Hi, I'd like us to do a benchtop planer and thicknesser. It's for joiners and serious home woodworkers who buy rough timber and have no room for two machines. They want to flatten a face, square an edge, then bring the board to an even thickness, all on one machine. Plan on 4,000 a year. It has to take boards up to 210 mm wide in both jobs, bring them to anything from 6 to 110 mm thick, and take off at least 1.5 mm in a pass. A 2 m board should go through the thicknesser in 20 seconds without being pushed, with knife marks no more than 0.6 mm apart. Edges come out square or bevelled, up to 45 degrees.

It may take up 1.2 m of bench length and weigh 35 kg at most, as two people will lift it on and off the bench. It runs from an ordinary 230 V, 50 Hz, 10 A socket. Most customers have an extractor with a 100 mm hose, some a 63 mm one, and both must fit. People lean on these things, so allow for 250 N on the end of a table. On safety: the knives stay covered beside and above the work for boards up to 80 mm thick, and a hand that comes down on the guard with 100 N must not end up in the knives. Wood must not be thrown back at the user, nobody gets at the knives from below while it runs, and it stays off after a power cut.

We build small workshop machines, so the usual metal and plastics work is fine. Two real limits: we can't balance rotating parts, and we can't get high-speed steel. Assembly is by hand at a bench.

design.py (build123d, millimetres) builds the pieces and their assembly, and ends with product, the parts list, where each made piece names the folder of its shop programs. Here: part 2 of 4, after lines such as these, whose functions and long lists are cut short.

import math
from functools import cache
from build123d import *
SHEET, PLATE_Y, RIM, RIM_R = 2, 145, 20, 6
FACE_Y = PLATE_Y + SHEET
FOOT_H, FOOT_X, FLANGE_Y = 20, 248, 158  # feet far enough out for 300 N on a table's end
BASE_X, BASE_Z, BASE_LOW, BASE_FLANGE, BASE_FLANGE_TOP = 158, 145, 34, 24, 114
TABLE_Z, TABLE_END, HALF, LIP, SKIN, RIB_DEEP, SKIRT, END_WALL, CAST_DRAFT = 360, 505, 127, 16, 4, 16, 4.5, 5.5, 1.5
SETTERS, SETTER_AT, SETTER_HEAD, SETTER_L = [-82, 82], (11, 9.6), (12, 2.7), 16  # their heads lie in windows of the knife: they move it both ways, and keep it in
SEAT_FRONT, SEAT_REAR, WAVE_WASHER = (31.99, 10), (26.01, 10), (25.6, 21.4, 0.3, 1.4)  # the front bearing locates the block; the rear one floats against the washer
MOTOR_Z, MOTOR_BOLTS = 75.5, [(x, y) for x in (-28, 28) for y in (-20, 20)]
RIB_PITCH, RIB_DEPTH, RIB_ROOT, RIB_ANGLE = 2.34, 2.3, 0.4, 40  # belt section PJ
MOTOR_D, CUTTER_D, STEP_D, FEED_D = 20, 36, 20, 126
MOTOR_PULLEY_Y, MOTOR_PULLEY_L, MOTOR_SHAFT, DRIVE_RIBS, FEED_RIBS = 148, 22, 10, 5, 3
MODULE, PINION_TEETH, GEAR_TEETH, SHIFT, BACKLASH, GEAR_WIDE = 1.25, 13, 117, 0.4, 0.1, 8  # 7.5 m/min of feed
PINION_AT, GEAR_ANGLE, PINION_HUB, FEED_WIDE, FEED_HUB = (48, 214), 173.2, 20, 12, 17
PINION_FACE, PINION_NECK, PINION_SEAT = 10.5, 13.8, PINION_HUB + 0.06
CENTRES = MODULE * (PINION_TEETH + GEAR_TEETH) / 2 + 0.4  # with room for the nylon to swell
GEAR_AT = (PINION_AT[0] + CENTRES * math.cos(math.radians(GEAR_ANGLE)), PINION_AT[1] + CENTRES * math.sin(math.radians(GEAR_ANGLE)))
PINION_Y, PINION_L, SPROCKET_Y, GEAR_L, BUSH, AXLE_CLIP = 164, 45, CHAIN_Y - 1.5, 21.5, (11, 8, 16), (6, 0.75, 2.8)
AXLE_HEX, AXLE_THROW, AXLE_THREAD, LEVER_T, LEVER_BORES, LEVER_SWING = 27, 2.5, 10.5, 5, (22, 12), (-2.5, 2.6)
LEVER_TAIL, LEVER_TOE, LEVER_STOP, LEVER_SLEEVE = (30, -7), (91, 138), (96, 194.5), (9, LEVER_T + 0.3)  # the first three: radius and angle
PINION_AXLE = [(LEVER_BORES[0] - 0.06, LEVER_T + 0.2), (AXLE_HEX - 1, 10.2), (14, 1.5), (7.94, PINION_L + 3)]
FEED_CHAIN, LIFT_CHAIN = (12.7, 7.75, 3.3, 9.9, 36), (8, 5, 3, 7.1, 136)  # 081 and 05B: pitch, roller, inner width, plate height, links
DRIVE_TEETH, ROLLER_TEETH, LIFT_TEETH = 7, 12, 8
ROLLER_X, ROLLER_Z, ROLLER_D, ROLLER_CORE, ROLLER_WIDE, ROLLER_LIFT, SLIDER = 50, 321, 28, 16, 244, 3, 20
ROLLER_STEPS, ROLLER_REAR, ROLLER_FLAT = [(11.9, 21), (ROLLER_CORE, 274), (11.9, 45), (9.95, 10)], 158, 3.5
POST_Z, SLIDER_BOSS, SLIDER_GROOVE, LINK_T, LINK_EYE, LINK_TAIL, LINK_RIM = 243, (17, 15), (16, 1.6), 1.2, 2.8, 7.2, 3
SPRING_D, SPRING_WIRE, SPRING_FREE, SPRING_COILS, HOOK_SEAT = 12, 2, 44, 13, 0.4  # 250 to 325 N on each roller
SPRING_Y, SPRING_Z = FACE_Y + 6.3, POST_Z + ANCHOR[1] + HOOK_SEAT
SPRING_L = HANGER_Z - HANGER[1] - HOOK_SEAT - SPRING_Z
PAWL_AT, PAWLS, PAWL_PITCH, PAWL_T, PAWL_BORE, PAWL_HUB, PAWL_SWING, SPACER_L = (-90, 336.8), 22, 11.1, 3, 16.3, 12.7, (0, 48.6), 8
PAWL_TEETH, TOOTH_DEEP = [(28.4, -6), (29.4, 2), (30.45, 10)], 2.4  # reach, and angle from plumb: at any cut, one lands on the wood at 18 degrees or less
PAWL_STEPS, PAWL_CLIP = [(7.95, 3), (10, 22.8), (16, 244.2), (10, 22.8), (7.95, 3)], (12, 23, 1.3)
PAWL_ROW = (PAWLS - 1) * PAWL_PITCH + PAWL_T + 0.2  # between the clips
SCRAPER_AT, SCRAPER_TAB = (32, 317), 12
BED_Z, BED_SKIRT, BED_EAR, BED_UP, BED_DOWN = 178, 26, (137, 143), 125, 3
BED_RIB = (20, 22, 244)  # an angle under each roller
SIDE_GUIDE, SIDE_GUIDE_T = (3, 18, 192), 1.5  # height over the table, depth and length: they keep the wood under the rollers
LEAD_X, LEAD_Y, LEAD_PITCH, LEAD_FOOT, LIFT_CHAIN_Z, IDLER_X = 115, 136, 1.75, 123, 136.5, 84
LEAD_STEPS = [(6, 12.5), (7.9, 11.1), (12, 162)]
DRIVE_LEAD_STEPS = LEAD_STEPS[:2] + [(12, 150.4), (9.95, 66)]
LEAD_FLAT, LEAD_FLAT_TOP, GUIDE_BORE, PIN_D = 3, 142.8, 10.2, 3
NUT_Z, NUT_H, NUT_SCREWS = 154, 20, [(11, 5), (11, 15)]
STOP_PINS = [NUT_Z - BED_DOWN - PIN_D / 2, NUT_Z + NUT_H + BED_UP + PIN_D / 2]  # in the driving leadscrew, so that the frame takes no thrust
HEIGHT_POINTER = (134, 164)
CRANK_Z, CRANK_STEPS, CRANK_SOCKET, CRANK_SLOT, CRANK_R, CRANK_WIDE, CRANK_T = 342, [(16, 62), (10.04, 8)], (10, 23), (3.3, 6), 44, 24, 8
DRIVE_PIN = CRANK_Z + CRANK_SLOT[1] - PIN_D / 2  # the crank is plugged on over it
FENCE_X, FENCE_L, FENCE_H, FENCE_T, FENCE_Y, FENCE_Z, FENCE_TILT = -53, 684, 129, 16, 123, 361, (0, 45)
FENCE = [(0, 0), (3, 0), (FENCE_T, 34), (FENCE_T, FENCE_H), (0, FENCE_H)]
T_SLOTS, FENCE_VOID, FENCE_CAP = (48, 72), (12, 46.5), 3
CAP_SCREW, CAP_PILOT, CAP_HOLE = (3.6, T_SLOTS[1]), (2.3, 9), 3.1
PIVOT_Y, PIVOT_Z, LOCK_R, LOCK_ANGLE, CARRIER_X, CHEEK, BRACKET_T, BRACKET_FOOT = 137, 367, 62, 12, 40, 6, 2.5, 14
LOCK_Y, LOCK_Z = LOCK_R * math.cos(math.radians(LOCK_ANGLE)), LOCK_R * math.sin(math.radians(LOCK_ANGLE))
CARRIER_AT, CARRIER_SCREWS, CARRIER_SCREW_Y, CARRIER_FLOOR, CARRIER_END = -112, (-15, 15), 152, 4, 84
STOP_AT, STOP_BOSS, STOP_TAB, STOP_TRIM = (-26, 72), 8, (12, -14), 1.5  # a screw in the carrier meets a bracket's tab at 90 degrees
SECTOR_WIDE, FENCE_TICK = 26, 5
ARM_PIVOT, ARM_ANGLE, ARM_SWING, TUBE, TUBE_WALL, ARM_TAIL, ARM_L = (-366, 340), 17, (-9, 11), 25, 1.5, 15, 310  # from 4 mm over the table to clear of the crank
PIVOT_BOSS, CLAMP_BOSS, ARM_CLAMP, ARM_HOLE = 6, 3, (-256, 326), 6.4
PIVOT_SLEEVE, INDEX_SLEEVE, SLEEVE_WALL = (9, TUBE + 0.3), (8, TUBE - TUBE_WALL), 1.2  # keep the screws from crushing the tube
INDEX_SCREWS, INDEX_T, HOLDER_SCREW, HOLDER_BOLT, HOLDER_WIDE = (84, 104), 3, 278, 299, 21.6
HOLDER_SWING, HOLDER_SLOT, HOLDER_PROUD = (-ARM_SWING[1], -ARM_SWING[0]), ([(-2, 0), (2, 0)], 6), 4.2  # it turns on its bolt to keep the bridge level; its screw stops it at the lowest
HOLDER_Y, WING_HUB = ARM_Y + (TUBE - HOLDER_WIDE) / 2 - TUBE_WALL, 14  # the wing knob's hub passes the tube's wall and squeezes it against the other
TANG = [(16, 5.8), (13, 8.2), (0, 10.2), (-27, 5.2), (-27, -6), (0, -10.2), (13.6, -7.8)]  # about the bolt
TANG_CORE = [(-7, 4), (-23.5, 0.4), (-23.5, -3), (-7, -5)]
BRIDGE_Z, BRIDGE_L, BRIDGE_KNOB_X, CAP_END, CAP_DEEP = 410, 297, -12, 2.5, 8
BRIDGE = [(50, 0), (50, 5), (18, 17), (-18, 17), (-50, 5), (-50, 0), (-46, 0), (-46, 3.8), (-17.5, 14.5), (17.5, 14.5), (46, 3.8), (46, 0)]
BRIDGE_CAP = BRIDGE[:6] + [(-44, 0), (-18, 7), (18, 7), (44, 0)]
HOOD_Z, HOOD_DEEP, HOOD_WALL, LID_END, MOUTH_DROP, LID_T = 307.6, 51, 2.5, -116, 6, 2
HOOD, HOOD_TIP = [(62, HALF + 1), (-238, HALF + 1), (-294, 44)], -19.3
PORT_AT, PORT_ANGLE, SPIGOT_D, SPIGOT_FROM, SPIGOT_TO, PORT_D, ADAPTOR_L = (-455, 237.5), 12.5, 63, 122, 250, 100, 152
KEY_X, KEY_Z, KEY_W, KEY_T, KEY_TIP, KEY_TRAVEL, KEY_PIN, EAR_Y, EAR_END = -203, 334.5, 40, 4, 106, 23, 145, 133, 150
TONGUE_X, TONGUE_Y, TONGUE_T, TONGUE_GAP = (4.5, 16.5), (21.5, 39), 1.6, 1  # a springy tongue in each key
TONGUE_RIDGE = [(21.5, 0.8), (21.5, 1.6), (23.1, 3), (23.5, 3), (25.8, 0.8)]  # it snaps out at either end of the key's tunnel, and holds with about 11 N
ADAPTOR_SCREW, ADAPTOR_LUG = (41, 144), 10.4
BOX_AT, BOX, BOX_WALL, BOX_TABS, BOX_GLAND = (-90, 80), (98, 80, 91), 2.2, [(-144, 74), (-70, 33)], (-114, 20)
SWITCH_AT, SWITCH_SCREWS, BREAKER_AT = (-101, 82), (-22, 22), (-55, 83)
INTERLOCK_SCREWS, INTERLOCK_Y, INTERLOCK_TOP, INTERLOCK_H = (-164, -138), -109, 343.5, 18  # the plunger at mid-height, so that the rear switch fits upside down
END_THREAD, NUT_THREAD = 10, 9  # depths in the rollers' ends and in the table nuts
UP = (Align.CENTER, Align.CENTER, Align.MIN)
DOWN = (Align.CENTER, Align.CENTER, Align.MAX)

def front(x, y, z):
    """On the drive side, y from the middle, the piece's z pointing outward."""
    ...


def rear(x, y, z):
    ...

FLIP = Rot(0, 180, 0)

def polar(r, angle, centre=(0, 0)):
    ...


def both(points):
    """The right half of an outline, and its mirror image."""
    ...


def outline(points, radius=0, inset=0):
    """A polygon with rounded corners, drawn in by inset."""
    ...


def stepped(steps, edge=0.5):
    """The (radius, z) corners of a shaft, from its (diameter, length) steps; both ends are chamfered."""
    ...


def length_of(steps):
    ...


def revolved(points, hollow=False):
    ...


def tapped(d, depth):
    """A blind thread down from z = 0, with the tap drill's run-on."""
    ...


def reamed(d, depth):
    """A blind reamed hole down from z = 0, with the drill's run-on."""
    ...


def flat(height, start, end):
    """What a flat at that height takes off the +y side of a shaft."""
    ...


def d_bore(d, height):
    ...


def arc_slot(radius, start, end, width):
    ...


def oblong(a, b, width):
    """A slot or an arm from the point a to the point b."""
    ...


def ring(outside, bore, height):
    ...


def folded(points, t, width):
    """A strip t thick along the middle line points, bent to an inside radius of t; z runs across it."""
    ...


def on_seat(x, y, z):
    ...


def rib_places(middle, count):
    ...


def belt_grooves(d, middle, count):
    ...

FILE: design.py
def spoked(rim, rim_wide, hub, hub_wide, web, hole):
    """A wheel's body about z = 0: rim (outer, inner radius), hub radius, and a web with six holes."""
    half = [(hub - 0.4, hub_wide / 2), (hub, web / 2), (rim[1] - 0.3, web / 2), (rim[1], rim_wide / 2), (rim[0], rim_wide / 2)]
    with BuildPart() as wheel:
        add(revolved(half + [(r, -z) for r, z in reversed(half)]))
        with PolarLocations((rim[1] + hub) / 2, 6):
            add(revolved([(hole / 2 + 0.15, web / 2), (hole / 2, 0), (hole / 2 + 0.15, -web / 2)]), mode=Mode.SUBTRACT)
    return wheel.part


def feed_pulley_body():
    hub = PINION_HUB / 2 + 4.5
    with BuildPart() as body:
        add(spoked((FEED_D / 2, FEED_D / 2 - 5), FEED_WIDE - 2, hub, FEED_WIDE, 3, 26))
        add(revolved([(hub - 0.6, FEED_WIDE / 2 - FEED_HUB), (hub - 0.4, -FEED_WIDE / 2)]))
    return body.part


def make_feed_pulley():
    with BuildPart() as pulley:
        add(feed_pulley_body())
        add(belt_grooves(FEED_D, 0, FEED_RIBS), mode=Mode.SUBTRACT)
        Cylinder(PINION_HUB / 2, 2 * FEED_HUB, mode=Mode.SUBTRACT)
    return pulley.part


def involute_teeth(teeth, shift):
    """Teeth of 20 degrees, the first along +x."""
    pitch, alpha = MODULE * teeth / 2, math.radians(20)
    base, root, tip = pitch * math.cos(alpha), pitch + MODULE * (shift - 1.25), pitch + MODULE * (shift + 1)
    inv = lambda a: math.tan(a) - a
    half = lambda r: math.degrees((math.pi / 2 + 2 * shift * math.tan(alpha) - BACKLASH / MODULE) / teeth + inv(alpha) - inv(math.acos(min(base / r, 1))))
    low = max(base, root + 0.2)
    radii = [low + (tip - low) * k for k in (0, 0.2, 0.45, 0.7, 1)]
    edges = []
    for k in range(teeth):
        at = 360 * k / teeth
        rise, fall = [polar(r, at - half(r)) for r in radii], [polar(r, at + half(r)) for r in reversed(radii)]
        gap = polar(root, at + half(low) + 60 / teeth / 3), polar(root, at + 360 / teeth - half(low) - 60 / teeth / 3)
        edges += [Edge.make_spline([Vector(p) for p in flank]) for flank in (rise, fall)]
        edges += [Edge.make_line(*ends) for ends in ((rise[-1], fall[0]), (fall[-1], gap[0]), gap, (gap[1], polar(low, at + 360 / teeth - half(low))))]
    return Face(Wire(edges))


def make_pinion():
    """The neck leaves the hob room to run out; the pulley's seat is knurled."""
    seat, neck = PINION_SEAT / 2, PINION_NECK / 2
    with BuildPart() as pinion:
        with BuildSketch(Plane.XY.offset(PINION_L)):
            add(involute_teeth(PINION_TEETH, SHIFT))
        extrude(amount=-PINION_FACE)
        add(revolved([(seat - 0.5, 0), (seat, 0.5), (seat, FEED_HUB), (neck, FEED_HUB), (neck, PINION_L - PINION_FACE)]))
        Cylinder(BUSH[0] / 2, PINION_L, align=UP, mode=Mode.SUBTRACT)
    return pinion.part


def gear_seat(play=0.0):
    return d_bore(18 + 2 * play, 7.3 + play)


def make_gear():
    rim = MODULE * GEAR_TEETH / 2 - 5
    with BuildPart() as gear:
        with BuildSketch():
            add(involute_teeth(GEAR_TEETH, -SHIFT))
            Circle(rim + 1, mode=Mode.SUBTRACT)
        extrude(amount=GEAR_WIDE / 2, both=True)
        add(spoked((rim + 2, rim), GEAR_WIDE, 11.2, 13, 3, 30))
        with BuildSketch():
            add(gear_seat(0.05))
        extrude(amount=7, both=True, mode=Mode.SUBTRACT)
    return gear.part


def pitch_radius(chain, teeth):
    return chain[0] / 2 / math.sin(math.pi / teeth)


def sprocket_teeth(chain, teeth):
    """A roller's seat lies along +x."""
    pitch, seat, r = chain[0], chain[1] / 2 + 0.04, pitch_radius(chain, teeth)
    flank, step = pitch - seat, 360 / teeth
    rise = math.degrees(math.acos(0.6 * pitch / flank))
    edges = []
    for k in range(teeth):
        a, b, way = polar(r, k * step), polar(r, (k + 1) * step), (k + 0.5) * step + 90
        up, down = [polar(flank, way + 180 + rise * f, b) for f in (0, 0.5, 1)], [polar(flank, way - rise * f, a) for f in (1, 0.5, 0)]
        edges += [Edge.make_three_point_arc(*up), Edge.make_line(up[-1], down[0]), Edge.make_three_point_arc(*down),
                  Edge.make_three_point_arc(down[-1], polar(r - seat, (k + 1) * step), polar(seat, way + step, b))]
    return Face(Wire(edges))


def make_drive_sprocket(bore=BUSH[0]):
    with BuildPart() as sprocket:
        with BuildSketch():
            add(gear_seat())
        extrude(amount=13.5)
        add(revolved([(9, 13.5), (9, GEAR_L - 3)]))
        with BuildSketch(Plane.XY.offset(GEAR_L)):
            add(sprocket_teeth(FEED_CHAIN, DRIVE_TEETH))
        extrude(amount=-3)
        Cylinder(bore / 2, GEAR_L, align=UP, mode=Mode.SUBTRACT)
    return sprocket.part


def make_sprocket(chain, teeth, hub, below, above, bore):
    """The teeth lie about z = 0."""
    with BuildPart() as sprocket:
        with BuildSketch():
            add(sprocket_teeth(chain, teeth))
        extrude(amount=chain[2] / 2 - 0.15, both=True)
        add(revolved([(hub / 2, -below), (hub / 2, above)]))
        with BuildSketch():
            add(bore)
        extrude(amount=20, both=True, mode=Mode.SUBTRACT)
    return sprocket.part


def make_roller_sprocket():
    return make_sprocket(FEED_CHAIN, ROLLER_TEETH, 20, 9, 1.5, d_bore(10, ROLLER_FLAT + 0.03))


def make_lift_sprocket(keyed=True):
    return make_sprocket(LIFT_CHAIN, LIFT_TEETH, 12, 3.3, LEAD_FLAT_TOP - LIFT_CHAIN_Z, d_bore(8, LEAD_FLAT + 0.03) if keyed else Face(Wire.make_circle(4.05)))


def make_axle(steps):
    """A spigot for the lever, a body, a thrust collar and the journal."""
    with BuildPart() as axle:
        add(revolved(stepped(steps)))
        with Locations((0, 0, length_of(steps) - AXLE_CLIP[2])):
            add(ring(10, *AXLE_CLIP[:2]), mode=Mode.SUBTRACT)
    return axle.part


AXLE_HOLE = Pos(AXLE_THROW, 0) * FLIP


def make_pinion_axle():
    with BuildPart() as axle:
        add(make_axle(PINION_AXLE))
        with BuildSketch(Plane.XY.offset(PINION_AXLE[0][1])):
            RegularPolygon(AXLE_HEX / 2, 6, major_radius=False)
        extrude(amount=PINION_AXLE[1][1])
        with Locations(AXLE_HOLE):
            add(tapped(8, AXLE_THREAD), mode=Mode.SUBTRACT)
    return axle.part


LEVER_HOLES = [((0, 0), LEVER_BORES[0]), (polar(CENTRES, GEAR_ANGLE), LEVER_BORES[1]), (polar(*LEVER_TAIL), 5)]


def make_gear_lever(drilled=True):
    """About the pinion's axle. Against the chain's pull the toe bears on the side plate, and the stop's washer holds the heel down."""
    gear, (radius, angle), play = polar(CENTRES, GEAR_ANGLE), LEVER_STOP, 1
    start, end = (angle + turn - math.copysign(math.degrees(play / radius), turn) for turn in LEVER_SWING)
    with BuildPart() as lever:
        with BuildSketch():
            Circle(16)
            add([oblong((0, 0), gear, 26), oblong((0, 0), polar(*LEVER_TAIL), 13), oblong(gear, polar(*LEVER_TOE), 16), oblong(gear, polar(radius, end), 22)])
            add(arc_slot(radius, start, end, 21))
            add(arc_slot(radius, start, end, LEVER_SLEEVE[0] + 2 * play), mode=Mode.SUBTRACT)
            for at, d in LEVER_HOLES * drilled:
                with Locations(at):
                    Circle(d / 2, mode=Mode.SUBTRACT)
        extrude(amount=LEVER_T)
    return lever.part


def loop(wheels, grow=0.0):
    """Runs and arcs, in turn, counter-clockwise round wheels (x, y, r); a wheel of negative r stands outside the loop."""
    runs = []
    for a, b in zip(wheels, wheels[1:] + wheels[:1]):
        out = math.degrees(math.atan2(b[1] - a[1], b[0] - a[0]) - math.acos((a[2] - b[2]) / math.dist(a[:2], b[:2])))
        runs.append(Edge.make_line(polar(a[2] + grow, out, a), polar(b[2] + grow, out, b)))
    return [e for before, run in zip(runs[-1:] + runs, runs) for e in (Edge.make_tangent_arc(before @ 1, before % 1, run @ 0), run)]


def band(wheels, inner, outer):
    return Face(Wire(loop(wheels, outer)), [Wire(loop(wheels, inner))])


def make_belt(wheels, ribs):
    with BuildPart() as belt:
        extrude(band(wheels, 0.02, 1.9), ribs * RIB_PITCH / 2, dir=(0, 0, 1), both=True)
        for z in rib_places(0, ribs):
            extrude(Pos(0, 0, z) * band(wheels, -1.4, 0.5), 0.45, dir=(0, 0, 1), both=True)  # ribs
    return belt.part


def chain_pins(chain, sprockets):
    """The pins of a chain round sprockets (x, y, teeth), and the angle at which each sprocket then stands."""
    wheels = [(x, y, math.copysign(pitch_radius(chain, abs(n)), n)) for x, y, n in sprockets]
    edges = loop(wheels)
    wraps = [arc.length / (2 * math.pi * r) * n for arc, (_, _, r), (_, _, n) in zip(edges[::2], wheels, sprockets)]
    stretch = (chain[4] - sum(wraps)) / sum(run.length for run in edges[1::2])
    pins, angles, done = [], [], 0
    for k, edge in enumerate(edges):
        span = edge.length * stretch if k % 2 else wraps[k // 2]
        pins += [edge @ ((n - done) / span) for n in range(math.ceil(done), min(math.ceil(done + span), chain[4]))]
        if k % 2 == 0:
            x, y, teeth = sprockets[k // 2]
            angles.append(math.degrees(math.atan2((edge @ 0).Y - y, (edge @ 0).X - x)) + (math.ceil(done) - done) * 360 / teeth)
        done += span
    return wheels, pins, angles


def make_chain(chain, sprockets):
    _, roller, inner, height, _ = chain
    wheels, pins, _ = chain_pins(chain, sprockets)
    with BuildPart() as links:
        for side in (-1, 1):
            extrude(Pos(0, 0, side * inner / 2) * band(wheels, -height / 2, height / 2), 2, dir=(0, 0, side))
        with Locations(*pins):
            Cylinder(roller / 2, inner)
    return links.part


FEED_SPROCKETS = [(*GEAR_AT, DRIVE_TEETH), (ROLLER_X, ROLLER_Z, ROLLER_TEETH), (-ROLLER_X, ROLLER_Z, ROLLER_TEETH)]
LIFT_SPROCKETS = [(LEAD_X, LEAD_Y, LIFT_TEETH), (-LEAD_X, LEAD_Y, LIFT_TEETH), (-LEAD_X, -LEAD_Y, LIFT_TEETH), (LEAD_X, -LEAD_Y, LIFT_TEETH), (IDLER_X, 0, -LIFT_TEETH)]

# ---- Rollers, pawls and scraper

def make_roller_core():
    end = length_of(ROLLER_STEPS)
    with BuildPart() as core:
        add(revolved(stepped(ROLLER_STEPS)))
        add(flat(ROLLER_FLAT, end - ROLLER_STEPS[-1][1], end), mode=Mode.SUBTRACT)
        with Locations((0, 0, end)):
            add(tapped(5, END_THREAD), mode=Mode.SUBTRACT)
    return core.part


def make_roller_cover():
    with BuildPart() as cover:
        Cylinder(ROLLER_D / 2, ROLLER_WIDE)
        fillet(cover.edges().filter_by(GeomType.CIRCLE), 1.5)
        Cylinder(ROLLER_CORE / 2, ROLLER_WIDE, mode=Mode.SUBTRACT)
    return cover.part


def make_sliding_block(grooved=True):
    """z = 0 is the side plate's inner face."""
    with BuildPart() as block:
        with BuildSketch(Plane.XY.offset(-0.2)):
            RectangleRounded(SLIDER + 5, SLIDER + 5, 3)
        extrude(amount=-7.6)
        with BuildSketch(Plane.XY.offset(-0.2)):
            RectangleRounded(SLIDER, SLIDER, 2)
        extrude(amount=3.2)
        Cylinder(SLIDER_BOSS[0] / 2, SLIDER_BOSS[1], align=UP)
        Cylinder(6, 40, mode=Mode.SUBTRACT)
        if grooved:  # for the spring hanger
            with Locations((0, 0, SPRING_Y - PLATE_Y - SLIDER_GROOVE[1] / 2)):
                add(ring(SLIDER, *SLIDER_GROOVE), mode=Mode.SUBTRACT)
    return block.part


def make_roller_spring():
    return ring(SPRING_D, SPRING_D - 2 * SPRING_WIRE, SPRING_L)


def make_spring_link(bore, reach):
    """A flat ring with a tail along +y, whose eye takes a spring's hook."""
    with BuildPart() as link:
        with BuildSketch() as shape:
            Circle(bore / 2 + LINK_RIM)
            SlotCenterPoint((0, reach / 2), (0, reach), LINK_TAIL)
            fillet([v for v in shape.vertices() if abs(abs(v.X) - LINK_TAIL / 2) < 0.01 and v.Y < reach - 0.1], 1.5)
            Circle(bore / 2, mode=Mode.SUBTRACT)
            with Locations((0, reach)):
                Circle(LINK_EYE / 2, mode=Mode.SUBTRACT)
        extrude(amount=LINK_T / 2, both=True)
    return link.part

def make_pawl():
    """The teeth keep the die's sharp corners; the weight in front holds the heel against the limiter."""
    teeth = [point for r, angle in PAWL_TEETH for point in (polar(r, angle - 90), polar(r - TOOTH_DEEP, angle - 89))]
    with BuildPart() as pawl:
        with BuildSketch() as shape:
            Circle(PAWL_HUB)
            add(outline([(-12, 0), (-14.5, -15), (-10, -17), *teeth, (21, -16), (25, -4), (19, 6), (4, 12)]))
            fillet([v for v in shape.vertices() if abs(v.X) > 14], 1.5)
            Circle(PAWL_BORE / 2, mode=Mode.SUBTRACT)
        extrude(amount=PAWL_T / 2, both=True)
    return pawl.part


def make_pawl_spacer():
    r = PAWL_BORE / 2
    return revolved([(r + 0.1, 0), (r + 1.85, 0), (r + 1.75, SPACER_L), (r, SPACER_L)], hollow=True)


PAWL_GROOVES = [(length_of(PAWL_STEPS) + PAWL_ROW) / 2, (length_of(PAWL_STEPS) - PAWL_ROW) / 2 - PAWL_CLIP[2] - 0.05]


def make_pawl_shaft():
    with BuildPart() as shaft:
        add(revolved(stepped(PAWL_STEPS)))
        with Locations(*[(0, 0, z) for z in PAWL_GROOVES]):
            add(ring(20, PAWL_CLIP[0], PAWL_CLIP[2] + 0.05), mode=Mode.SUBTRACT)
    return shaft.part


def make_scraper():
    low, end = SCRAPER_TAB / 2, FACE_Y + 1
    with BuildPart() as scraper:
        with BuildSketch():
            add(outline(both([(end, -low), (end, low), (PLATE_Y - 0.6, low), (PLATE_Y - 0.6, low + 3), (121, low + 3), (121, 22)]), 1))
        extrude(amount=SHEET / 2, both=True)
    return scraper.part


# ---- Thicknessing table and crank

def make_bed():
    x, y, top, (ear_x, ear_y) = BASE_X - SHEET / 2, HALF - SHEET / 2, -SHEET / 2, BED_EAR
    with BuildPart() as bed:
        add(Plane.XZ.offset(-ear_y) * folded([(-x, -BED_SKIRT), (-x, top), (x, top), (x, -BED_SKIRT)], SHEET, 2 * ear_y))
        with GridLocations(1, 2 * ear_y, 1, 2):
            Box(2 * ear_x, 2 * (ear_y - HALF + 2.5 * SHEET), 3 * SHEET, mode=Mode.SUBTRACT)
        add(Plane.YZ.offset(3 - ear_x) * folded([(-y, -BED_SKIRT), (-y, top), (y, top), (y, -BED_SKIRT)], SHEET, 2 * ear_x - 6))
        with BuildSketch(Plane.XZ):
            with Locations(*both([(LEAD_X - x, NUT_Z + z - BED_Z) for x, z in NUT_SCREWS])):
                Circle(2.75)
        extrude(amount=HALF, both=True, mode=Mode.SUBTRACT)
        with Locations((-x, HEIGHT_POINTER[0], HEIGHT_POINTER[1] - BED_Z)):
            Cylinder(2.25, SHEET, rotation=(0, 90, 0), mode=Mode.SUBTRACT)
    return bed.part


def make_bed_rib():
    """Its flange lies under y = 0."""
    wide, deep, length = BED_RIB
    return folded([(wide, -SHEET / 2), (0, -SHEET / 2), (0, -deep)], SHEET, length)


def make_side_guide():
    """It lies on the table's side at x = 0; its lip reaches in to the rollers' ends."""
    (high, deep, length), t = SIDE_GUIDE, SIDE_GUIDE_T
    return folded([(t / 2, -deep), (t / 2, high - t / 2), (ROLLER_WIDE / 2 - HALF, high - t / 2)], t, length)


def nut_blank(bore):
    """About z = 0; its face at y = -9 is screwed to the sheet."""
    with BuildPart() as nut:
        with BuildSketch():
            with Locations((-4.5, -0.5)):
                RectangleRounded(25, 17, 3)
            Circle(bore / 2, mode=Mode.SUBTRACT)
        extrude(amount=NUT_H / 2, both=True)
    return nut.part


NUT_THREADS = [Location((-x, -9, z - NUT_H / 2), (90, 0, 0)) for x, z in NUT_SCREWS]


def make_table_nut(bore=12):
    with BuildPart() as nut:
        add(nut_blank(bore))
        with Locations(*NUT_THREADS):
            add(tapped(5, NUT_THREAD), mode=Mode.SUBTRACT)
    return nut.part


# The cross pins lie along the crank's arm, where their holes least weaken the screw in bending
LEAD_PINS = [Rot(0, 0, -chain_pins(LIFT_CHAIN, LIFT_SPROCKETS)[2][3]) * Location((0, 0, z - LEAD_FOOT), (0, 90, 0)) for z in STOP_PINS + [DRIVE_PIN]]
ARM_PIN = on_seat(0, 0, CRANK_T / 2)


def make_leadscrew(drive=False):
    steps = DRIVE_LEAD_STEPS if drive else LEAD_STEPS
    with BuildPart() as screw:
        add(revolved(stepped(steps)))
        add(flat(LEAD_FLAT, steps[0][1], LEAD_FLAT_TOP - LEAD_FOOT), mode=Mode.SUBTRACT)
        if drive:
            with Locations(*LEAD_PINS):
                Cylinder(PIN_D / 2, 20, mode=Mode.SUBTRACT)
    return screw.part


def make_crank_shaft():
    with BuildPart() as shaft:
        add(revolved(stepped(CRANK_STEPS)))
        add(FLIP * reamed(*CRANK_SOCKET), mode=Mode.SUBTRACT)
        Box(20, *CRANK_SLOT, align=UP, mode=Mode.SUBTRACT)
        with Locations(Pos(0, 0, CRANK_STEPS[0][1]) * ARM_PIN):
            Cylinder(PIN_D / 2, 20, mode=Mode.SUBTRACT)
    return shaft.part


def make_crank_arm():
    with BuildPart() as arm:
        with BuildSketch():
            SlotCenterPoint((CRANK_R / 2, 0), (CRANK_R, 0), CRANK_WIDE)
            Circle(5, mode=Mode.SUBTRACT)
            with Locations((CRANK_R, 0)):
                Circle(3, mode=Mode.SUBTRACT)
        extrude(amount=CRANK_T)
        with Locations(ARM_PIN):
            Cylinder(PIN_D / 2, CRANK_WIDE, mode=Mode.SUBTRACT)
    return arm.part


# ---- Fence: x backward from its face, y up, z along it

def fence_section():
    """The outline with its two T-slots for M5 nuts, and the three voids."""
    back, slot = FENCE_T, []
    for z in T_SLOTS:
        side = [(back, 2.75), (back - 2, 2.75), (back - 2, 4.15), (back - 9, 4.15)]
        slot += [(x, z - h) for x, h in side] + [(x, z + h) for x, h in reversed(side)]
    low, high, top = T_SLOTS[0] - 6.5, T_SLOTS[1] + 6.5, FENCE_H - 2 - FENCE_VOID[1]
    voids = [[(2, 9), (4.3, 9), (back - 2, 34.5), (back - 2, low), (2, low)], [(2, T_SLOTS[0] + 6.5), (back - 2, T_SLOTS[0] + 6.5), (back - 2, T_SLOTS[1] - 6.5), (2, T_SLOTS[1] - 6.5)],
             [(2, top), (back - 2, top), (back - 2, FENCE_H - 2), (2, FENCE_H - 2)]]
    return FENCE[:3] + slot + FENCE[3:], voids


FENCE_ENDS = [Pos(*CAP_SCREW, -FENCE_L / 2) * FLIP, Pos(*CAP_SCREW, FENCE_L / 2)]


def make_fence():
    points, voids = fence_section()
    with BuildPart() as fence:
        with BuildSketch():
            add(outline(points))
            add([outline(void) for void in voids], mode=Mode.SUBTRACT)
        extrude(amount=FENCE_L / 2, both=True)
        with Locations(*FENCE_ENDS):
            Cylinder(CAP_PILOT[0] / 2, CAP_PILOT[1], align=DOWN, mode=Mode.SUBTRACT)
    return fence.part


def hollow_plug(wide, high, length):
    """A plug that locates in one of the fence's voids; it stands on z = 0."""
    with BuildPart() as plug:
        with BuildSketch():
            RectangleRounded(wide - 0.2, high - 0.2, 1)
            RectangleRounded(wide - 3.2, high - 3.2, 0.5, mode=Mode.SUBTRACT)
        extrude(amount=length, taper=0.5)
    return plug.part


def make_fence_cap(hand):
    with BuildPart() as cap:
        with BuildSketch():
            add(outline([(hand * x, y) for x, y in FENCE], 1))
        extrude(amount=-FENCE_CAP, taper=3)
        with Locations((hand * CAP_SCREW[0], CAP_SCREW[1])):
            Cylinder(CAP_HOLE / 2, FENCE_CAP, align=DOWN, mode=Mode.SUBTRACT)
        with Locations((hand * FENCE_T / 2, FENCE_H - 2 - FENCE_VOID[1] / 2)):
            add(hollow_plug(*FENCE_VOID, 8))
        with Locations((hand * FENCE_T / 2, sum(T_SLOTS) / 2)):
            add(hollow_plug(FENCE_VOID[0], T_SLOTS[1] - T_SLOTS[0] - 13, 8))
    return cap.part


SECTOR_R = LOCK_R + SECTOR_WIDE / 2
FENCE_TICKS = [(LOCK_ANGLE + tilt, 5 if tilt % 15 == 0 else 3) for tilt in range(FENCE_TILT[0], FENCE_TILT[1] + 1, FENCE_TICK)]  # angle and length


def make_fence_bracket():
    """About the pivot; the foot and the stop's tab stand up along z."""
    back, low, high = FENCE_Y + FENCE_T - PIVOT_Y, T_SLOTS[0] + FENCE_Z - PIVOT_Z - 10, T_SLOTS[1] + FENCE_Z - PIVOT_Z + 9
    play = math.degrees(math.atan2(3.15, LOCK_R - 3.15))  # half the bolt's square neck
    start, end = (LOCK_ANGLE + tilt for tilt in FENCE_TILT)
    t, (tab_wide, tab_y) = BRACKET_T, STOP_TAB
    near, far = STOP_AT[1] - tab_wide / 2, STOP_AT[1] + tab_wide / 2
    with BuildPart() as bracket:
        with BuildSketch():
            Circle(7)
            add(outline([(-4, 3), (6, -3), polar(LOCK_R - 8, end - 8), polar(LOCK_R + 10, end + 4), (22, high), (back + 2.5 * t, high), (back + 2.5 * t, low - 4)]))
            add(arc_slot(LOCK_R, start, end, SECTOR_WIDE))
            add(outline([(LOCK_Y - 6, 4), (near, tab_y + 3 * t), (far, tab_y + 3 * t), (LOCK_Y + 11, 10)]))
            with BuildSketch(mode=Mode.SUBTRACT):
                Circle(LOCK_R + 3.4)
                Circle(LOCK_R - 3.3, mode=Mode.SUBTRACT)
                add(outline([(0, 0), polar(100, start - STOP_TRIM - play), polar(100, end + play)]), mode=Mode.INTERSECT)
            Circle(2.6, mode=Mode.SUBTRACT)
        extrude(amount=t)
        add(Plane.XZ.offset(-high) * folded([(back + 4 * t, t / 2), (back + t / 2, t / 2), (back + t / 2, BRACKET_FOOT + 9)], t, high - low))
        add(Plane.YZ.offset(near) * folded([(tab_y + 3 * t, t / 2), (tab_y, t / 2), (tab_y, BRACKET_FOOT + 9)], t, tab_wide))
        with Locations(*[Location((back, z + FENCE_Z - PIVOT_Z, BRACKET_FOOT), (0, 90, 0)) for z in T_SLOTS]):
            Cylinder(2.75, 2 * t, mode=Mode.SUBTRACT)
        for angle, length in FENCE_TICKS:
            with Locations(Rot(0, 0, angle) * Pos(SECTOR_R - 0.5 - length / 2, 0, t)):
                Box(length, 0.2, 0.6, mode=Mode.SUBTRACT)
    return bracket.part


CARRIER_LOW = TABLE_Z - PIVOT_Z
STOP_THREAD = Pos(*STOP_AT, CARRIER_LOW + STOP_BOSS)


def carrier_index():
    """The arrow that the bracket's ticks are read by, sunk in the right cheek."""
    with BuildPart() as index:
        with BuildSketch(Plane.YZ.offset(CARRIER_X)):
            add(Rot(0, 0, LOCK_ANGLE) * outline([(SECTOR_R, 0), (SECTOR_R + 6, -2), (SECTOR_R + 6, 2)]))
        extrude(amount=-0.6, taper=10)
    return index.part


def carrier_casting():
    """About the pivot, in the product's directions."""
    low, end = CARRIER_LOW, CARRIER_END
    with BuildPart() as carrier:
        with BuildSketch(Plane.YZ):
            add(outline([(-6.5, low), (end + 0.7, low), (end, LOCK_Z + 8), (LOCK_Y - 3, LOCK_Z + 8), (-3, 5), (-6, 2)]))
        extrude(amount=CARRIER_X, both=True)
        with BuildPart(mode=Mode.SUBTRACT) as room:
            with BuildSketch(Plane.XY.offset(low + CARRIER_FLOOR)):
                with Locations((0, (end - 24) / 2)):
                    RectangleRounded(2 * (CARRIER_X - CHEEK), end + 16, 4)
            extrude(amount=40, taper=-CAST_DRAFT)
            fillet(room.edges().group_by(Axis.Z)[0], 1.5)
        with Locations(STOP_THREAD):
            Cone(5.6, 5.3, STOP_BOSS - CARRIER_FLOOR, align=DOWN)
        add(carrier_index(), mode=Mode.SUBTRACT)
    return carrier.part


CARRIER_HOLES = [((x, CARRIER_SCREW_Y - PIVOT_Y, CARRIER_LOW + CARRIER_FLOOR), (0, 0, -1), 6.6) for x in CARRIER_SCREWS]
CARRIER_HOLES += [((s * CARRIER_X, y, z), (-s, 0, 0), d) for s, neck in ((-1, 6.2), (1, 9.2)) for y, z, d in ((0, 0, 5), (LOCK_Y, LOCK_Z, neck))]


def make_carrier():
    with BuildPart() as carrier:
        add(carrier_casting())
        for at, along, d in CARRIER_HOLES:
            with Locations(Plane(at, z_dir=along)):
                Cylinder(d / 2, CHEEK + 1, align=UP, mode=Mode.SUBTRACT)
        with Locations(STOP_THREAD):
            Cylinder(2.5, STOP_BOSS, align=DOWN, mode=Mode.SUBTRACT)
    return carrier.part


# ---- Bridge guard: the arm's pieces are built about its pivot, x along it, y up, z outward

CLAMP_R = math.dist(ARM_PIVOT, ARM_CLAMP)
CLAMP_ANGLE = math.degrees(math.atan2(ARM_CLAMP[1] - ARM_PIVOT[1], ARM_CLAMP[0] - ARM_PIVOT[0])) - ARM_ANGLE


def make_guard_arm():
    with BuildPart() as arm:
        with BuildSketch(Plane.YZ.offset(-ARM_TAIL)):
            RectangleRounded(TUBE, TUBE, 2.5)
            RectangleRounded(TUBE - 2 * TUBE_WALL, TUBE - 2 * TUBE_WALL, 1, mode=Mode.SUBTRACT)
        extrude(amount=ARM_TAIL + ARM_L)
        Cylinder(PIVOT_SLEEVE[0] / 2 + 0.1, TUBE, mode=Mode.SUBTRACT)
        with Locations((HOLDER_BOLT, 0)):
            Cylinder(WING_HUB / 2 + 0.25, TUBE, align=UP, mode=Mode.SUBTRACT)
            Box(ARM_HOLE, ARM_HOLE, TUBE, align=DOWN, mode=Mode.SUBTRACT)
        with Locations(*[on_seat(x, 0, 0) for x in INDEX_SCREWS]):
            Cylinder(2.75, TUBE, mode=Mode.SUBTRACT)
            Cylinder(INDEX_SLEEVE[0] / 2 + 0.1, TUBE, align=UP, mode=Mode.SUBTRACT)
        with BuildSketch(on_seat(HOLDER_SCREW, 0, 0)):
            add(oblong(*HOLDER_SLOT[0], HOLDER_SLOT[1]))
        extrude(amount=TUBE, mode=Mode.SUBTRACT)
    return arm.part


def make_arm_sleeve(d, length):
    return ring(d, d - 2 * SLEEVE_WALL, length)


def make_index_plate():
    left, right, under = INDEX_SCREWS[0] - 8, INDEX_SCREWS[1] + 14, -TUBE / 2 - INDEX_T / 2
    leg, ends = -TUBE / 2 - INDEX_T / 2, (CLAMP_ANGLE - ARM_SWING[1], CLAMP_ANGLE - ARM_SWING[0])
    with BuildPart() as plate:
        add(Plane.YZ.offset(left) * folded([(under, TUBE / 2 - 2), (under, leg), (under - 7, leg)], INDEX_T, right - left))
        with BuildSketch(Plane.XY.offset(leg)):
            add(arc_slot(CLAMP_R, ends[0], ends[1] - 1, 21))
            add(outline([(right - 23, under - 6), (right, under - 6), polar(CLAMP_R + 10, ends[1] - 3), polar(CLAMP_R - 10, ends[1] - 3)]))
        extrude(amount=INDEX_T / 2, both=True)
        with BuildSketch(Plane.XY.offset(leg)):
            add(arc_slot(CLAMP_R, ends[0] + 0.1, ends[1] - 0.1, 6.4))
        extrude(amount=INDEX_T / 2, both=True, mode=Mode.SUBTRACT)
        with Locations(*[on_seat(x, under, 0) for x in INDEX_SCREWS]):
            Cylinder(2.75, INDEX_T, mode=Mode.SUBTRACT)
    return plate.part


ARM_IN_HOLDER = Pos(ARM_PIVOT[0], ARM_PIVOT[1] - BRIDGE_Z) * Rot(0, 0, ARM_ANGLE)
HOLDER_THREADS = [(on_seat(BRIDGE_KNOB_X, 31, 0), 15), (ARM_IN_HOLDER * on_seat(HOLDER_SCREW, 7, 0), 6.6)]
CHANNEL = both([(43, -6), (43, -0.02), (50.15, -0.02), (50.15, 5.15), (18.05, 17.2)])


def holder_core():
    place, depth = HOLDER_THREADS[0]
    return place * revolved([(1.5, -depth), (1.9, 0)])


def holder_casting():
    """About the middle of the bridge's underside; the channel has stock."""
    bolt, half = ARM_IN_HOLDER * Pos(HOLDER_BOLT, 0), HOLDER_WIDE / 2
    tang = [tuple((bolt * Pos(*point)).position)[:2] for point in TANG]
    with BuildPart() as holder:
        with BuildSketch():
            add(outline([(55.5, -4.5), (55.5, 8.5), (19, 22.5), (-19, 22.5), (-53, 10), *tang, (-56, 4), (-55.5, -4.5)], 1.5))
            add(outline(CHANNEL, 0, 0.6), mode=Mode.SUBTRACT)
            with Locations(bolt):
                add(outline(TANG_CORE, 1), mode=Mode.SUBTRACT)
                Circle(3.1, mode=Mode.SUBTRACT)
            with Locations(bolt * Pos(11.5, -0.5)):
                Circle(4, mode=Mode.SUBTRACT)
        extrude(amount=half, taper=1.5, both=True)
        with Locations(bolt * Pos(0, 0, -half)):
            Cone(4.8, 4.6, 3, align=UP, mode=Mode.SUBTRACT)  # for the bolt's square neck
        with Locations(HOLDER_THREADS[0][0]):
            Cone(5.8, 5.4, 11, align=DOWN)
        add(holder_core(), mode=Mode.SUBTRACT)
    return holder.part


def make_holder():
    with BuildPart() as holder:
        add(holder_casting())
        with BuildSketch():
            add(outline(CHANNEL))
        extrude(amount=HOLDER_WIDE, both=True, mode=Mode.SUBTRACT)  # parallel, so that the bridge doesn't rock
        for place, depth in HOLDER_THREADS:
            with Locations(place):
                Cylinder(2.5, depth, align=DOWN, mode=Mode.SUBTRACT)
    return holder.part


BRIDGE_SCREWS = [on_seat(0, BRIDGE[2][1], z) for z in (CAP_DEEP / 2, BRIDGE_L - CAP_DEEP / 2)]  # hold the caps, which stop the slide
BRIDGE_WALL, CAP_WALL = BRIDGE[2][1] - BRIDGE[8][1], 2.2


def make_bridge():
    with BuildPart() as bridge:
        with BuildSketch():
            add(outline(BRIDGE))
        extrude(amount=BRIDGE_L)
        with Locations(*BRIDGE_SCREWS):
            Cylinder(CAP_PILOT[0] / 2, BRIDGE_WALL, align=DOWN, mode=Mode.SUBTRACT)
    return bridge.part

def make_bridge_cap(drilled=True):
    """Its mouth lies on z = 0."""
    with BuildPart() as cap:
        with BuildSketch():
            add(outline(BRIDGE_CAP, 0, -CAP_WALL))
        extrude(amount=CAP_DEEP + CAP_END, taper=1)
        with BuildSketch():
            add(outline(BRIDGE_CAP, 0, -0.03))
        extrude(amount=CAP_DEEP, taper=0.5, mode=Mode.SUBTRACT)
        if drilled:
            with Locations(BRIDGE_SCREWS[0]):
                Cylinder(CAP_HOLE / 2, 3 * CAP_WALL, mode=Mode.SUBTRACT)
    return cap.part


# ---- Chip hood: z = 0 at its rim

HOOD_LEAN = math.tan(math.radians(PORT_ANGLE))  # the hood is drawn square to its spigot
PORT = Location((PORT_AT[0], 0, PORT_AT[1] - HOOD_Z), (0, 90 - PORT_ANGLE, 0))


def hood_plan(inset=0):
    return outline(HOOD + [(x, -y) for x, y in reversed(HOOD)], 10 - inset, inset)


def spigot(w):
    r = SPIGOT_D / 2 - w
    grow = (SPIGOT_TO - SPIGOT_FROM) * math.tan(math.radians(0.5))
    return PORT * Rot(0, 0, 90) * revolved([(r + 0.5, SPIGOT_FROM), (r + 0.5 - grow, SPIGOT_TO - 3)] if w else [(r - 0.26, SPIGOT_FROM), (r - 0.26 + grow, SPIGOT_TO)])


def hood_tray(w):
    with BuildPart() as tray:
        deep = HOOD_DEEP - w
        with BuildSketch():
            add(hood_plan(w))
        with BuildSketch(Plane((deep * HOOD_LEAN, 0, -deep))):
            add(hood_plan(w + deep * math.tan(math.radians(2))))
        loft(ruled=True)
        with BuildSketch(Plane.XZ) as side:
            add(outline([(-320, 5), (-320, -HOOD_DEEP - 1), (-5, -HOOD_DEEP - 1), (HOOD[0][0], -20), (HOOD[0][0] + 0.1, 5)], 0, w))
            fillet(side.vertices().sort_by(Axis.X)[2], 60 - w)
        extrude(amount=130, both=True, mode=Mode.INTERSECT)  # the floor rises toward the mouth's end
    return tray.part


def key_tunnel(side):
    with BuildPart() as tunnel:
        with BuildSketch((rear if side > 0 else front)(KEY_X, EAR_Y - 5, KEY_Z - HOOD_Z)):
            Rectangle(KEY_W + 0.3, KEY_T + 0.2)
        extrude(amount=EAR_END - EAR_Y + 5, taper=-0.5)
    return tunnel.part

def make_hood(pinned=True):
    with BuildPart() as hood:
        add([hood_tray(0), spigot(0)])
        split(bisect_by=Plane.XY, keep=Keep.BOTTOM)
        for side in (-1, 1):
            place = (rear if side > 0 else front)(KEY_X, EAR_Y, 0)
            with BuildPart() as ear:
                with BuildSketch(Plane.YZ.offset(KEY_X)):
                    add(outline([(side * y, z) for y, z in ((HALF - 1, -3), (EAR_Y, -3), (EAR_Y, 33), (EAR_Y - 2.5, 33), (EAR_Y - 3.5, 0), (HALF - 1, 0))]))
                extrude(amount=35, both=True)
                with BuildSketch(Plane.XZ):
                    add(outline([(KEY_X + x, z) for x, z in ((-24, -3), (-25, 0), (-24, 33), (23.2, 33), (32, -3))]))
                extrude(amount=EAR_Y, both=True, mode=Mode.INTERSECT)
            with BuildSketch(place * Pos(0, KEY_Z - HOOD_Z)):
                RectangleRounded(KEY_W + 6, KEY_T + 6, 2)
            extrude(amount=EAR_END - EAR_Y, taper=0.5)
            add(key_tunnel(side), mode=Mode.SUBTRACT)
            if pinned:
                with Locations((KEY_X, side * KEY_PIN, KEY_Z - HOOD_Z)):
                    Cylinder(1.5, 14, mode=Mode.SUBTRACT)
        add([hood_tray(HOOD_WALL), spigot(HOOD_WALL)], mode=Mode.SUBTRACT)
        with BuildSketch(Plane.XZ):
            add(outline(both([(11, -3), (16, 0)])))
            add(outline([(34, 0), (46, -MOUTH_DROP), (80, -MOUTH_DROP), (80, 0)]))
        extrude(amount=130, both=True, mode=Mode.SUBTRACT)  # under the knives and the right roller
    return hood.part


def make_hood_lid():
    with BuildPart() as lid:
        with BuildSketch():
            add(hood_plan(0.5))
        extrude(amount=LID_T)
        with BuildSketch():
            add(hood_plan(HOOD_WALL + 0.25))
            add(hood_plan(HOOD_WALL + 1.75), mode=Mode.SUBTRACT)
        extrude(amount=-2.5)  # locating lip
        split(bisect_by=Plane.YZ.offset(LID_END), keep=Keep.BOTTOM)
    return lid.part


def make_key():
    """x across it, y outward from its tip."""
    grip, home, (left, right), (tip, root) = EAR_END - KEY_TIP + 1, KEY_PIN - KEY_TIP, TONGUE_X, TONGUE_Y
    with BuildPart() as key:
        with BuildSketch():
            add(outline(both([(KEY_W / 2 - 4, 0), (KEY_W / 2, 5), (KEY_W / 2, grip + 12)]), 1.5))
            add(oblong((0, home - KEY_TRAVEL + 0.2), (0, home - 0.2), 3.4), mode=Mode.SUBTRACT)
            with Locations(((left + right) / 2, root)):
                Rectangle(right - left + 2 * TONGUE_GAP, root - tip + TONGUE_GAP, align=(Align.CENTER, Align.MAX), mode=Mode.SUBTRACT)
        extrude(amount=KEY_T / 2, both=True)
        with Locations(((left + right) / 2, (tip + root) / 2)):
            Box(right - left, root - tip, TONGUE_T)
        with BuildSketch(Plane.YZ.offset(left)):
            add(outline(TONGUE_RIDGE))
        extrude(amount=right - left)
        with BuildSketch(Plane.YZ):
            add([outline([(0, way * 0.8), (4, way * KEY_T / 2), (0, way * KEY_T / 2)]) for way in (-1, 1)])
        extrude(amount=KEY_W / 2, both=True, mode=Mode.SUBTRACT)  # the tip finds the table's slot
        with BuildSketch():
            with Locations((0, grip + 10)):
                RectangleRounded(KEY_W - 2, 3, 1)
        extrude(amount=9, taper=2, both=True)  # finger rib
    return key.part


def adaptor_wall():
    neck, r = SPIGOT_D / 2, PORT_D / 2
    return [(r - 2, 0), (r, 0), (r + 0.5, 55), (neck + 2.9, 97), (neck + 2.4, ADAPTOR_L), (neck + 0.02, ADAPTOR_L), (neck - 0.46, 97), (r - 2.5, 54.5)]


def make_adaptor(drilled=True):
    """Hose face 100 mm; the neck is clamped on the 63 mm spigot."""
    with BuildPart() as adaptor:
        add(revolved(adaptor_wall(), hollow=True))
        slit = extrude(Plane.XZ * outline(both([(1, 57), (1.9, ADAPTOR_L)])), PORT_D, dir=(0, 1, 0), mode=Mode.PRIVATE)
        with BuildPart() as lugs:
            with BuildSketch(Plane.XY.offset(58)):
                with Locations((0, 39)):
                    Rectangle(ADAPTOR_LUG, 20)
            extrude(amount=ADAPTOR_L - 58, taper=0.5)
            add(revolved([(r + 1, z) for r, z in adaptor_wall()[5:]]), mode=Mode.SUBTRACT)
            add(slit, mode=Mode.SUBTRACT)
        add(split(slit, Plane.XY.offset(100), mode=Mode.PRIVATE), mode=Mode.SUBTRACT)
        if drilled:
            with Locations((0, *ADAPTOR_SCREW)):
                Cylinder(2.75, 20, rotation=(0, 90, 0), mode=Mode.SUBTRACT)
    return adaptor.part


# ---- Switch box: open toward the side plate at z = 0

def box_body(w):
    with BuildPart() as body:
        with BuildSketch():
            with Locations(BOX_AT):
                RectangleRounded(BOX[0] - 2 * w, BOX[1] - 2 * w, 6 - w)
        extrude(amount=BOX[2] - w, taper=1)
        fillet(body.edges().group_by(Axis.Z)[-1], 3 - w)
    return body.part


BOX_OUTLET = Location((BOX_GLAND[0], BOX_AT[1] + BOX[1] / 2 - BOX_GLAND[1] * math.tan(math.radians(1)), BOX_GLAND[1]), (-89, 0, 0))  # for the interlock's cable


def make_switch_box(drilled=True):
    with BuildPart() as box:
        add(box_body(0))
        with BuildSketch():
            for (x, z), (dx, dz) in zip(BOX_TABS, ((4, 0), (0, 4))):
                SlotCenterPoint((x + dx, z + dz), (x, z), 12)
        extrude(amount=2.5)
        add(box_body(BOX_WALL), mode=Mode.SUBTRACT)
        with Locations(*[(SWITCH_AT[0] + x, SWITCH_AT[1], BOX[2]) for x in SWITCH_SCREWS]):
            Cone(2.9, 3.1, 9, align=DOWN)
            Cone(1.1, 1.2, 8, align=DOWN, mode=Mode.SUBTRACT)
        with BuildSketch(Plane.XY.offset(BOX[2])):
            with Locations(SWITCH_AT):
                Rectangle(33, 47)
            with Locations(BREAKER_AT):
                Circle(5.6)
        extrude(amount=-3, mode=Mode.SUBTRACT)
        with Locations(*BOX_TABS):
            Cylinder(2.75, 5, mode=Mode.SUBTRACT)
        if drilled:
            with Locations(BOX_OUTLET):
                Cylinder(6.1, 3 * BOX_WALL, mode=Mode.SUBTRACT)
    return box.part


# ---- Bought parts

HEADS = {"ISO4762": {4: (7, 4, 3), 5: (8.5, 5, 4), 6: (10, 6, 5), 8: (13, 8, 6)}, "ISO7380": {5: (9.5, 2.75, 3), 6: (10.5, 3.3, 4)}, "ISO7045": {4: (8, 3.1, 0), 5: (9.5, 3.7, 0)}, "TAPPING": {2.9: (5.5, 2.4, 0)}}
NUTS = {4: (7, 3.2), 5: (8, 4.7), 6: (10, 5.2), 12: (18, 6), 16: (24, 8)}
LOCK_NUTS = {4: 5, 5: 6.2, 6: 7}
LOCK_WASHERS = {4: (7.6, 4.1, 0.9), 5: (9.2, 5.1, 1.2), 6: (11.8, 6.1, 1.6), 8: (14.8, 8.1, 2)}  # DIN 127 B: outside, bore, thickness


@cache
def make_screw(kind, d, length):
    head, high, key = HEADS[kind][d]
    crown = [(head / 2, high - 0.5), (head / 2 - 0.4, high)] if kind == "ISO4762" else [(head / 2, high * 0.3), (head * 0.42, high * 0.7), (head * 0.26, high)]
    with BuildPart() as screw:
        add(revolved([(d / 2 - 0.5, -length), (d / 2, 0.5 - length), (d / 2, 0), (head / 2, 0), *crown]))
        with BuildSketch(Plane.XY.offset(high)):
            if key:
                RegularPolygon(key / 2, 6, major_radius=False)
            else:
                Rectangle(head * 0.5, 0.9)
                Rectangle(0.9, head * 0.5)
        extrude(amount=-high * 0.55, mode=Mode.SUBTRACT)
    return screw.part


def make_socket_screw(points, key):
    """A set, flanged or shoulder screw from its outline; the socket is in its top."""
    with BuildPart() as screw:
        add(revolved(points))
        with BuildSketch(Plane.XY.offset(points[-1][1])):
            RegularPolygon(key / 2, 6, major_radius=False)
        extrude(amount=-1.8, mode=Mode.SUBTRACT)
    return screw.part


def make_setting_screw():
    d, high = SETTER_HEAD
    with BuildPart() as screw:
        add(revolved([(2, -SETTER_L), (2.5, 0.5 - SETTER_L), (2.5, 0), (d / 2, 0), (d / 2, high)]))
        with Locations((0, 0, high)):
            Box(1.2, d, 1.3, align=DOWN, mode=Mode.SUBTRACT)
    return screw.part


def make_carriage_bolt(length):
    with BuildPart() as bolt:
        add(revolved([(3, -length), (3, 0), (8, 0), (8, 0.7), (5.5, 2.5), (2, 3.3)]))
        Box(6.3, 6.3, 4, align=DOWN)
    return bolt.part


@cache
def make_nut(d, top=""):
    flats, high = NUTS[d][0], d / 2 if top == "thin" else NUTS[d][1]
    with BuildPart() as nut:
        with BuildSketch():
            RegularPolygon(flats / 2, 6, major_radius=False)
        extrude(amount=4 if top == "dome" else high)
        if top == "lock":
            add(revolved([(flats * 0.47, high), (flats * 0.4, LOCK_NUTS[d])]))
        if top == "dome":
            Cylinder(3.8, 6.2, align=UP)
            with Locations((0, 0, 6.2)):
                Sphere(3.8, arc_size1=0, align=UP)
        Cylinder(d / 2, 6 if top == "dome" else 12, align=UP, mode=Mode.SUBTRACT)
    return nut.part


def make_wave_washer():
    outside, bore, t, high = WAVE_WASHER
    turns = [math.radians(10 * k) for k in range(36)]
    waves = [Edge.make_spline([(d / 2 * math.cos(a), d / 2 * math.sin(a), (high - t) / 2 * (1 + math.cos(3 * a))) for a in turns], periodic=True) for d in (bore, outside)]
    with BuildPart() as washer:
        extrude(Face.make_surface_from_curves(*waves), amount=t, dir=(0, 0, 1))
    return washer.part


def make_e_clip(groove, outside, thick):
    with BuildPart() as clip:
        add(ring(outside, groove, thick))
        with Locations((outside / 2, 0)):
            Box(outside, groove * 0.85, 3 * thick, mode=Mode.SUBTRACT)
    return clip.part


def make_hand_knob(d, hub, hub_h, head_h, thread, stud, wings=False):
    """A star or wing knob with its stud, or with a threaded bush if stud is 0."""
    with BuildPart() as knob:
        with BuildSketch(Plane.XY.offset(hub_h)) as head:
            if wings:
                SlotOverall(d, 8)
                Circle(hub / 2)
            else:
                Circle(d / 2)
                with PolarLocations(d * 0.58, 6):
                    Circle(d * 0.15, mode=Mode.SUBTRACT)
            fillet(head.vertices().filter_by(lambda v: not wings or abs(v.X) < hub / 2), d * 0.06)
        extrude(amount=head_h)
        fillet(knob.edges().group_by(Axis.Z)[-1], 1.2)
        Cylinder(hub / 2, hub_h, align=UP)
        if stud:
            Cylinder(thread / 2, stud, align=DOWN)
        else:
            Cylinder(thread / 2, 16, align=UP, mode=Mode.SUBTRACT)
    return knob.part


def make_arm_plug():
    inside = TUBE - 2 * TUBE_WALL
    with BuildPart() as plug:
        with BuildSketch():
            RectangleRounded(TUBE, TUBE, 2.5)
        extrude(amount=-3, taper=4)
        for z, height, size in [(0, 9, inside - 2.4)] + [(z, 0.9, inside) for z in (2, 4.5, 7)]:
            with BuildSketch(Plane.XY.offset(z)):
                RectangleRounded(size, size, 1)
                Rectangle(inside - 5.6, inside - 5.6, mode=Mode.SUBTRACT)
            extrude(amount=height)
    return plug.part


def make_spring_pin(d, length):
    return revolved([(r, side * length / 2) for r, side in ((0.3 * d, -1), (d / 2 + 0.02, -1), (d / 2 + 0.02, 1), (0.3 * d, 1))], hollow=True)


def make_foot():
    return revolved([(3.2, 0), (17, 0), (16, 2 - FOOT_H), (14.5, -FOOT_H), (6.5, -FOOT_H), (6.5, -5.6), (3.2, -5.6)], hollow=True)


def make_motor():
    """Its flange lies on z = 0."""
    with BuildPart() as motor:
        with BuildSketch():
            RectangleRounded(72, 58, 6)
        extrude(amount=-12)
        with BuildSketch(Plane.XY.offset(-12)):
            RectangleRounded(94, 88, 28)
        extrude(amount=-165)
        with Locations((0, 0, -155)):
            Cylinder(10, 102, rotation=(0, 90, 0))  # brush caps
        with Locations((0, 0, -177)), GridLocations(8, 1, 7, 1):
            Box(3, 56, 8, mode=Mode.SUBTRACT)  # air slots
        with Locations(*MOTOR_BOLTS):
            Cylinder(2.5, 10, align=DOWN, mode=Mode.SUBTRACT)
        Cylinder(5.05, 60, align=DOWN, mode=Mode.SUBTRACT)
    return motor.part


def make_motor_shaft():
    with BuildPart() as shaft:
        add(revolved([(5, -59.9), (5, 0), (4.99, 0), (4.99, 25)]))
        add(flat(4, 3, 25), mode=Mode.SUBTRACT)
    return shaft.part


SWITCH_TABS = [(x, y) for y in (12, -12) for x in (8, -8)]


def make_switch():
    """Its bezel stands on z = 0; the stop button is drawn with it."""
    with BuildPart() as switch:
        with BuildSketch():
            RectangleRounded(50, 58, 5)
        extrude(amount=9, taper=5)
        with Locations(*[(x, 0) for x in SWITCH_SCREWS]):
            Cone(5.4, 4.6, 9, align=UP)  # ears for its screws
        Box(32, 46, 35, align=DOWN)
        with Locations(*[(x, y, -35) for x, y in SWITCH_TABS]):
            Box(6.3, 0.8, 8, align=DOWN)
        with BuildSketch(Plane.XY.offset(9)):
            with Locations((0, -12)):
                RectangleRounded(28, 19, 3)
        extrude(amount=9, taper=8)
        with Locations((0, 12, 9)):
            Box(30.2, 20.2, 8, align=DOWN, mode=Mode.SUBTRACT)
        with Locations(*[(x, 0) for x in SWITCH_SCREWS]):
            Cylinder(1.6, 9, align=UP, mode=Mode.SUBTRACT)
    return switch.part


def make_start_button():
    with BuildPart() as button:
        with BuildSketch(Plane.XY.offset(4)):
            RectangleRounded(30, 20, 2)
        extrude(amount=12)
        fillet(button.edges().group_by(Axis.Z)[-1], 1.5)
    return button.part


def make_breaker():
    with BuildPart() as breaker:
        Box(14, 24, 30, align=DOWN)
        Cylinder(5.5, 10, align=UP)
        with Locations((0, 6, -30), (0, -6, -30)):
            Box(6.3, 0.8, 8, align=DOWN)
    return breaker.part


def make_breaker_cap():
    return revolved([(5.5, 0), (10, 0), (10, 8), (8, 11), (4, 12.5), (0, 12.5), (0, 9), (5.5, 9)], hollow=True)


def make_interlock():
    """Its top lies on z = 0, its plunger's face on x = 0."""
    with BuildPart() as switch:
        Box(48, 22, INTERLOCK_H, align=(Align.MIN, Align.CENTER, Align.MAX))
        with Locations(Location((0, -5, KEY_Z - INTERLOCK_TOP), (0, 90, 0))):
            Cylinder(3.05, 16, mode=Mode.SUBTRACT)
        with Locations(*[(x - INTERLOCK_X, 0) for x in INTERLOCK_SCREWS]):
            Cylinder(2.2, INTERLOCK_H, align=DOWN, mode=Mode.SUBTRACT)
    return switch.part


INTERLOCK_X = KEY_X + KEY_W / 2 + 6


def make_capacitor():
    with BuildPart() as capacitor:
        with Locations((-22, 0)):
            Box(30, 14, 22, align=UP)
        Box(16, 10, 1, align=UP)
        Cylinder(2.2, 2, mode=Mode.SUBTRACT)
    return capacitor.part


def make_ring_terminal():
    with BuildPart() as terminal:
        Cylinder(4, 0.75, align=UP)
        Box(9, 4, 0.75, align=(Align.MIN, Align.CENTER, Align.MIN))
        with Locations(Location((7, 0, 2.2), (0, 90, 0))):
            Cylinder(2.15, 10, align=UP)
        Cylinder(2.15, 2, mode=Mode.SUBTRACT)
    return terminal.part


def make_gland(d):
    flats, neck, cap, high, cable = {12: (15, 6, 8.4, 22, 5), 16: (19, 7.6, 10.6, 25, 7.2)}[d]
    with BuildPart() as gland:
        add(revolved([(d / 2, -8), (d / 2, 1), (neck, 2), (neck, 5.5), (cap, 5.5), (cap, high - 6), (neck, high)]))
        with BuildSketch():
            RegularPolygon(flats / 2, 6, major_radius=False)
        extrude(amount=3.5)
        Cylinder(cable / 2, 60, mode=Mode.SUBTRACT)
    return gland.part

def make_plug():
    with BuildPart() as plug:
        add(revolved([(18.4, 0), (18.4, 17.5), (19.75, 17.5), (19.75, 22), (12, 45), (5, 70)]))
        with GridLocations(19, 1, 2, 1):
            Cylinder(2.4, 19, align=DOWN)
    return plug.part
